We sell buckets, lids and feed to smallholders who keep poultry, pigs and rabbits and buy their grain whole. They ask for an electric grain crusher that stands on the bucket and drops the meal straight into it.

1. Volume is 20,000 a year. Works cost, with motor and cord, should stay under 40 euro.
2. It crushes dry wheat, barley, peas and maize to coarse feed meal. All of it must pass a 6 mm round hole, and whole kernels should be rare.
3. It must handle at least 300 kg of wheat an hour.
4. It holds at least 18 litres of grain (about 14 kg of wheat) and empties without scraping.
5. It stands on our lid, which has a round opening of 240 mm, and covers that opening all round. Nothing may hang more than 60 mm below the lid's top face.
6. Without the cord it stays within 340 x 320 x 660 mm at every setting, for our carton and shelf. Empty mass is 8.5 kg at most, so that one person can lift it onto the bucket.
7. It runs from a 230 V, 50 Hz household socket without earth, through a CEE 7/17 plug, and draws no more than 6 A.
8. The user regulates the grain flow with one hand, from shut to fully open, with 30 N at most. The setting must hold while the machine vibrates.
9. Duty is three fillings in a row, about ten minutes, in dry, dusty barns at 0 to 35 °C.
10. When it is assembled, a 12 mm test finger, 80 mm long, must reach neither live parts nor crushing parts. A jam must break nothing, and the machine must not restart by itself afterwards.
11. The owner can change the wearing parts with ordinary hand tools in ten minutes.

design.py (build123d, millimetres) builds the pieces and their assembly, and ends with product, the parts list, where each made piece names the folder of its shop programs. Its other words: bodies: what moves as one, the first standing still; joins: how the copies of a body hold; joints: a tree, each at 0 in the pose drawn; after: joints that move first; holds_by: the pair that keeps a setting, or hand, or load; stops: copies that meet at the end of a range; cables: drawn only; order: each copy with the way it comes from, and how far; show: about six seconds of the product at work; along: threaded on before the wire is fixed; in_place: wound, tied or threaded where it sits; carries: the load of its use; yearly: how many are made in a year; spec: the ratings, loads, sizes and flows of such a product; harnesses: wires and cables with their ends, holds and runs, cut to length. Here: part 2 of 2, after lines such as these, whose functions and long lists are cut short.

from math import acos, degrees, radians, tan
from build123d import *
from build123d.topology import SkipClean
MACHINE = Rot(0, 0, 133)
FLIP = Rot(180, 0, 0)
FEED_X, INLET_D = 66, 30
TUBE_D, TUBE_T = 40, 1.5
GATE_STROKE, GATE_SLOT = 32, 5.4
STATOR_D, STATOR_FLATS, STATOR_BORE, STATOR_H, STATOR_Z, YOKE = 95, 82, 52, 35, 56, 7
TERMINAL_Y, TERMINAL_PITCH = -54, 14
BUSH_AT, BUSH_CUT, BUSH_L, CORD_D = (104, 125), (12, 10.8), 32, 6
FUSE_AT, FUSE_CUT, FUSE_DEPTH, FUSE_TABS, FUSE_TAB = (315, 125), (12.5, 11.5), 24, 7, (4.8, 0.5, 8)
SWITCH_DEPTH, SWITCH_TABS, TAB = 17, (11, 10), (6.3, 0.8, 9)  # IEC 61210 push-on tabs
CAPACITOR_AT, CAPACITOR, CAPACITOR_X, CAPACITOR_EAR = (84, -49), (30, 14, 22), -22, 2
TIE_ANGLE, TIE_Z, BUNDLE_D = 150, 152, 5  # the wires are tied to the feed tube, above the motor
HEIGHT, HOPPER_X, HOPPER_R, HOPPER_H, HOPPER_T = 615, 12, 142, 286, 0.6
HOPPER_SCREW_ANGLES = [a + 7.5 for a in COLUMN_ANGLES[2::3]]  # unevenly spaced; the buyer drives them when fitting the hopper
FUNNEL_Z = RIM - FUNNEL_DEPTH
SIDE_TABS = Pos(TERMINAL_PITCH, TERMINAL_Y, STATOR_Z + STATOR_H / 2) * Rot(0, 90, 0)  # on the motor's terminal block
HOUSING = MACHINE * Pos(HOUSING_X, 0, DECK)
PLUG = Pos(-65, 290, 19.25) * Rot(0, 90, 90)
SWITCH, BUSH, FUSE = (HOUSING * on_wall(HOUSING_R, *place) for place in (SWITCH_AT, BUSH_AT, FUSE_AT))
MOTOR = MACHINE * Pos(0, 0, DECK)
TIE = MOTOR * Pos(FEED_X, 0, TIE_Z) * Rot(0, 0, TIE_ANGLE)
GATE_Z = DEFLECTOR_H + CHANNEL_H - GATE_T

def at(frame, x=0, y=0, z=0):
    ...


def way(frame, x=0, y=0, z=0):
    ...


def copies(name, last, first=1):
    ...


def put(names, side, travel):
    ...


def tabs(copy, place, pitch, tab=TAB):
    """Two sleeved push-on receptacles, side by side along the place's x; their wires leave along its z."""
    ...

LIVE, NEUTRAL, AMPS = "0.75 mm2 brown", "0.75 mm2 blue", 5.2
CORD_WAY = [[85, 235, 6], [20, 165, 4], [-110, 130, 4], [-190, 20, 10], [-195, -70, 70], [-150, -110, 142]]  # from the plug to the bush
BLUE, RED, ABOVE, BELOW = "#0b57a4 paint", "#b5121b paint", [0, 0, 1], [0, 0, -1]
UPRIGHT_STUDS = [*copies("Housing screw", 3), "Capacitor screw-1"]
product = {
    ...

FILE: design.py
    "order": [
        {"put": ["Base-1"]},
        put(UPRIGHT_STUDS, BELOW, 20), put(copies("Pillar stud", 2), ABOVE, 20),
        put(["Gate nut-1"], ABOVE, 20), put(["Gate guide-1"], BELOW, 20), put(["Deflector-1"], BELOW, 30), put(["Feed tube-1"], ABOVE, 30),
        put(["Gate-1"], way(MACHINE, x=1), 90),
        put(["Gate washer-1"], BELOW, 60), put(["Gate spring-1"], BELOW, 60), put(["Gate screw-1"], BELOW, 70),
        put(copies("Pillar", 2), BELOW, 60),  # with threadlocker
        {"group": "motor", "steps": [
            {"put": ["Motor frame-1", "Motor stator-1", "Motor coils-1", "Motor terminals-1", "Motor rotor-1"]}, put(["Felt ring-1"], BELOW, 50)]},
        put(["@motor"], ABOVE, 220),
        put(copies("Lock washer", 4), BELOW, 60), put(copies("Motor screw", 4), BELOW, 70),
        put(["Capacitor-1"], ABOVE, 40), put(["Capacitor nut-1"], ABOVE, 40),
        {"group": "housing", "steps": [
            {"put": ["Housing-1"]}, put(copies("Lug", 3), BELOW, 50), put(["Lug-4"], ABOVE, 50),
            put(["Switch-1", "Rocker-1"], way(SWITCH, z=1), 40), put(["Fuse holder-1"], way(FUSE, z=1), 45), put(["Fuse nut-1"], way(FUSE, z=-1), 40)]},
        put(["@housing"], ABOVE, 200),
        put(copies("Housing nut", 3), ABOVE, 60),
        {"put": ["Cable tie-1"], "in_place": "tied"},
        put(["Knife flange-1"], BELOW, 50), put(["Knife-1"], BELOW, 50), put(["Knife flange-2"], BELOW, 50), put(["Knife nut-1"], BELOW, 50),
        put(["Sieve-1"], BELOW, 60),
        {"group": "floor", "steps": [{"put": ["Chamber floor-1"]}, put(copies("Floor holder", 2), BELOW, 20)]},
        put(["@floor"], BELOW, 30),
        put(copies("Lock washer", 6, 5), BELOW, 30), put(copies("Sieve screw", 2), BELOW, 30),  # done up tight: the floor then presses the sieve with about 200 N
        put(["Plug-1", *copies("Plug pin", 2)], ABOVE, 40),
        put(["Cord bush-1"], way(BUSH, z=1), 20),  # slid onto the cord, squeezed with pliers, and snapped in with it
        {"group": "hopper", "steps": [
            {"put": ["Hopper shell-1"]}, put(["Funnel-1"], BELOW, 30), put(["Spout-1"], BELOW, 30), put(["Collar-1"], BELOW, 80), put(["Spout ring-1"], BELOW, 40)]},
        put(["@hopper"], ABOVE, 90),
        *[put([name], way(HOUSING * Rot(0, 0, a), x=1), 20) for name, a in zip(copies("Hopper screw", 3), HOPPER_SCREW_ANGLES)],
    ],
    "show": [
        {"move": {"switch": 16}, "seconds": 0.5},
        {"move": {"knife": 720}, "seconds": 1, "steady": True},
        {"move": {"knife": 1800, "gate": GATE_STROKE}, "seconds": 1.5, "steady": True},
        {"move": {"knife": 2880}, "seconds": 1.5, "steady": True},
        {"move": {"knife": 3600, "gate": 0}, "seconds": 1, "steady": True},
        {"move": {"switch": 0}, "seconds": 0.5},
    ],
    "harnesses": [  # Class II, without earth: the motor is double insulated, and every wire lies in a sleeve
        {"name": "Mains cord", "after": "Plug-1",
         "ends": {"plug": {"on": "Plug-1", "by": "mould", "at": at(PLUG, z=62), "out": way(PLUG, z=1)},
                  "cores": {"by": "strip", "at": at(BUSH, z=-29), "along": way(BUSH, z=-1)},
                  "line": tabs("Switch-1", SWITCH * Pos(0, -SWITCH_TABS[1], -SWITCH_DEPTH) * FLIP, SWITCH_TABS[0])},
         "holds": {"bush": {"by": "Cord bush-1", "at": at(BUSH, z=11.5), "along": way(BUSH, z=-1), "after": "Cord bush-1"}},
         "runs": [["plug", 880, *CORD_WAY, "bush", 40.6, "cores"], {"via": ["cores", 80, "line"], "cover": "sleeve"}],
         "cables": [{"kind": "2x0.75 mains cable H05VV-F", "d": CORD_D, "from": "plug", "to": "cores",
                     "cores": [["L", "1", "1", "brown", AMPS], ["N", "2", "2", "blue", AMPS]]}],
         "wires": [["L", "cores.1", "line.1", LIVE, AMPS], ["N", "cores.2", "line.2", NEUTRAL, AMPS]]},
        {"name": "Motor wiring", "after": "Cable tie-1",
         "ends": {"load": tabs("Switch-1", SWITCH * Pos(0, 0, -SWITCH_DEPTH) * FLIP, SWITCH_TABS[0]),
                  "fuse": tabs("Fuse holder-1", FUSE * Pos(0, 0, -FUSE_DEPTH) * FLIP, FUSE_TABS, FUSE_TAB),
                  "motor": tabs("Motor terminals-1", MOTOR * Pos(0, TERMINAL_Y, STATOR_Z + STATOR_H), TERMINAL_PITCH)},
         "holds": {"tie": {"by": "Cable tie-1", "at": at(TIE, (TUBE_D + BUNDLE_D) / 2), "along": BELOW},
                   "fork": {"at": at(MOTOR, 43, -26, 136), "along": way(MOTOR, y=-1)}},
         "runs": [{"via": ["load", 61, at(MOTOR, 50, 44, 176), at(MOTOR, 46, 32, 163), "tie"], "cover": "sleeve", "dressed": True},  # bent down, clear of the funnel
                  {"via": ["tie", 46, "fork", 35, "fuse"], "cover": "sleeve"}, {"via": ["fork", 68, "motor"], "cover": "sleeve"}],
         "wires": [["L switched", "load.1", "fuse.1", LIVE, AMPS], ["L fused", "fuse.2", "motor.1", LIVE, AMPS], ["N switched", "load.2", "motor.2", NEUTRAL, AMPS]]},
        {"name": "Capacitor leads", "after": "Capacitor nut-1",
         "ends": {"capacitor": {"on": "Capacitor-1", "by": "lead", "at": at(MOTOR * Pos(*CAPACITOR_AT), CAPACITOR_X, 0, CAPACITOR[2]), "out": ABOVE, "row": way(MOTOR, y=1), "pitch": 6},
                  "across": tabs("Motor terminals-1", MOTOR * SIDE_TABS, TERMINAL_PITCH)},
         "runs": [{"via": ["capacitor", 70, "across"], "cover": "sleeve"}],
         "wires": [["L fused", "capacitor.1", "across.1", LIVE, 0.04], ["N switched", "capacitor.2", "across.2", NEUTRAL, 0.04]]},
    ],
    "carries": [{"on": ["Funnel-1"], "newtons": 200}],
    "spec": {
        "size": [None, None, HEIGHT], "grams": 7600, "volts": 230, "watts": 1200, "ip": 20,
        "mates": [["Plug-1", "CEE 7/17 plug"], ["Deflector-1", "bucket lid opening 240"]],
        "work": [{"drive": "knife", "by": "motor", "out": "knife", "travel": 360, "newtons": 600, "rated": 600},  # N mm: 750 W at 12000 rpm
                 {"drive": "gate", "by": "hand", "out": "gate", "travel": GATE_STROKE, "newtons": 20}],
        "loads": [{"joint": "knife", "newton_metres": 3}, {"joint": "gate", "newtons": 100}],
        "flows": [{"of": "grain", "bar": 0, "in": at(MACHINE, FEED_X, 0, FUNNEL_Z - 2), "out": at(MACHINE, FEED_X, 0, GATE_Z - 5),
                   "open": {"gate": GATE_STROKE}, "shut": {"gate": 0}, "bore": 28}],
    },
}
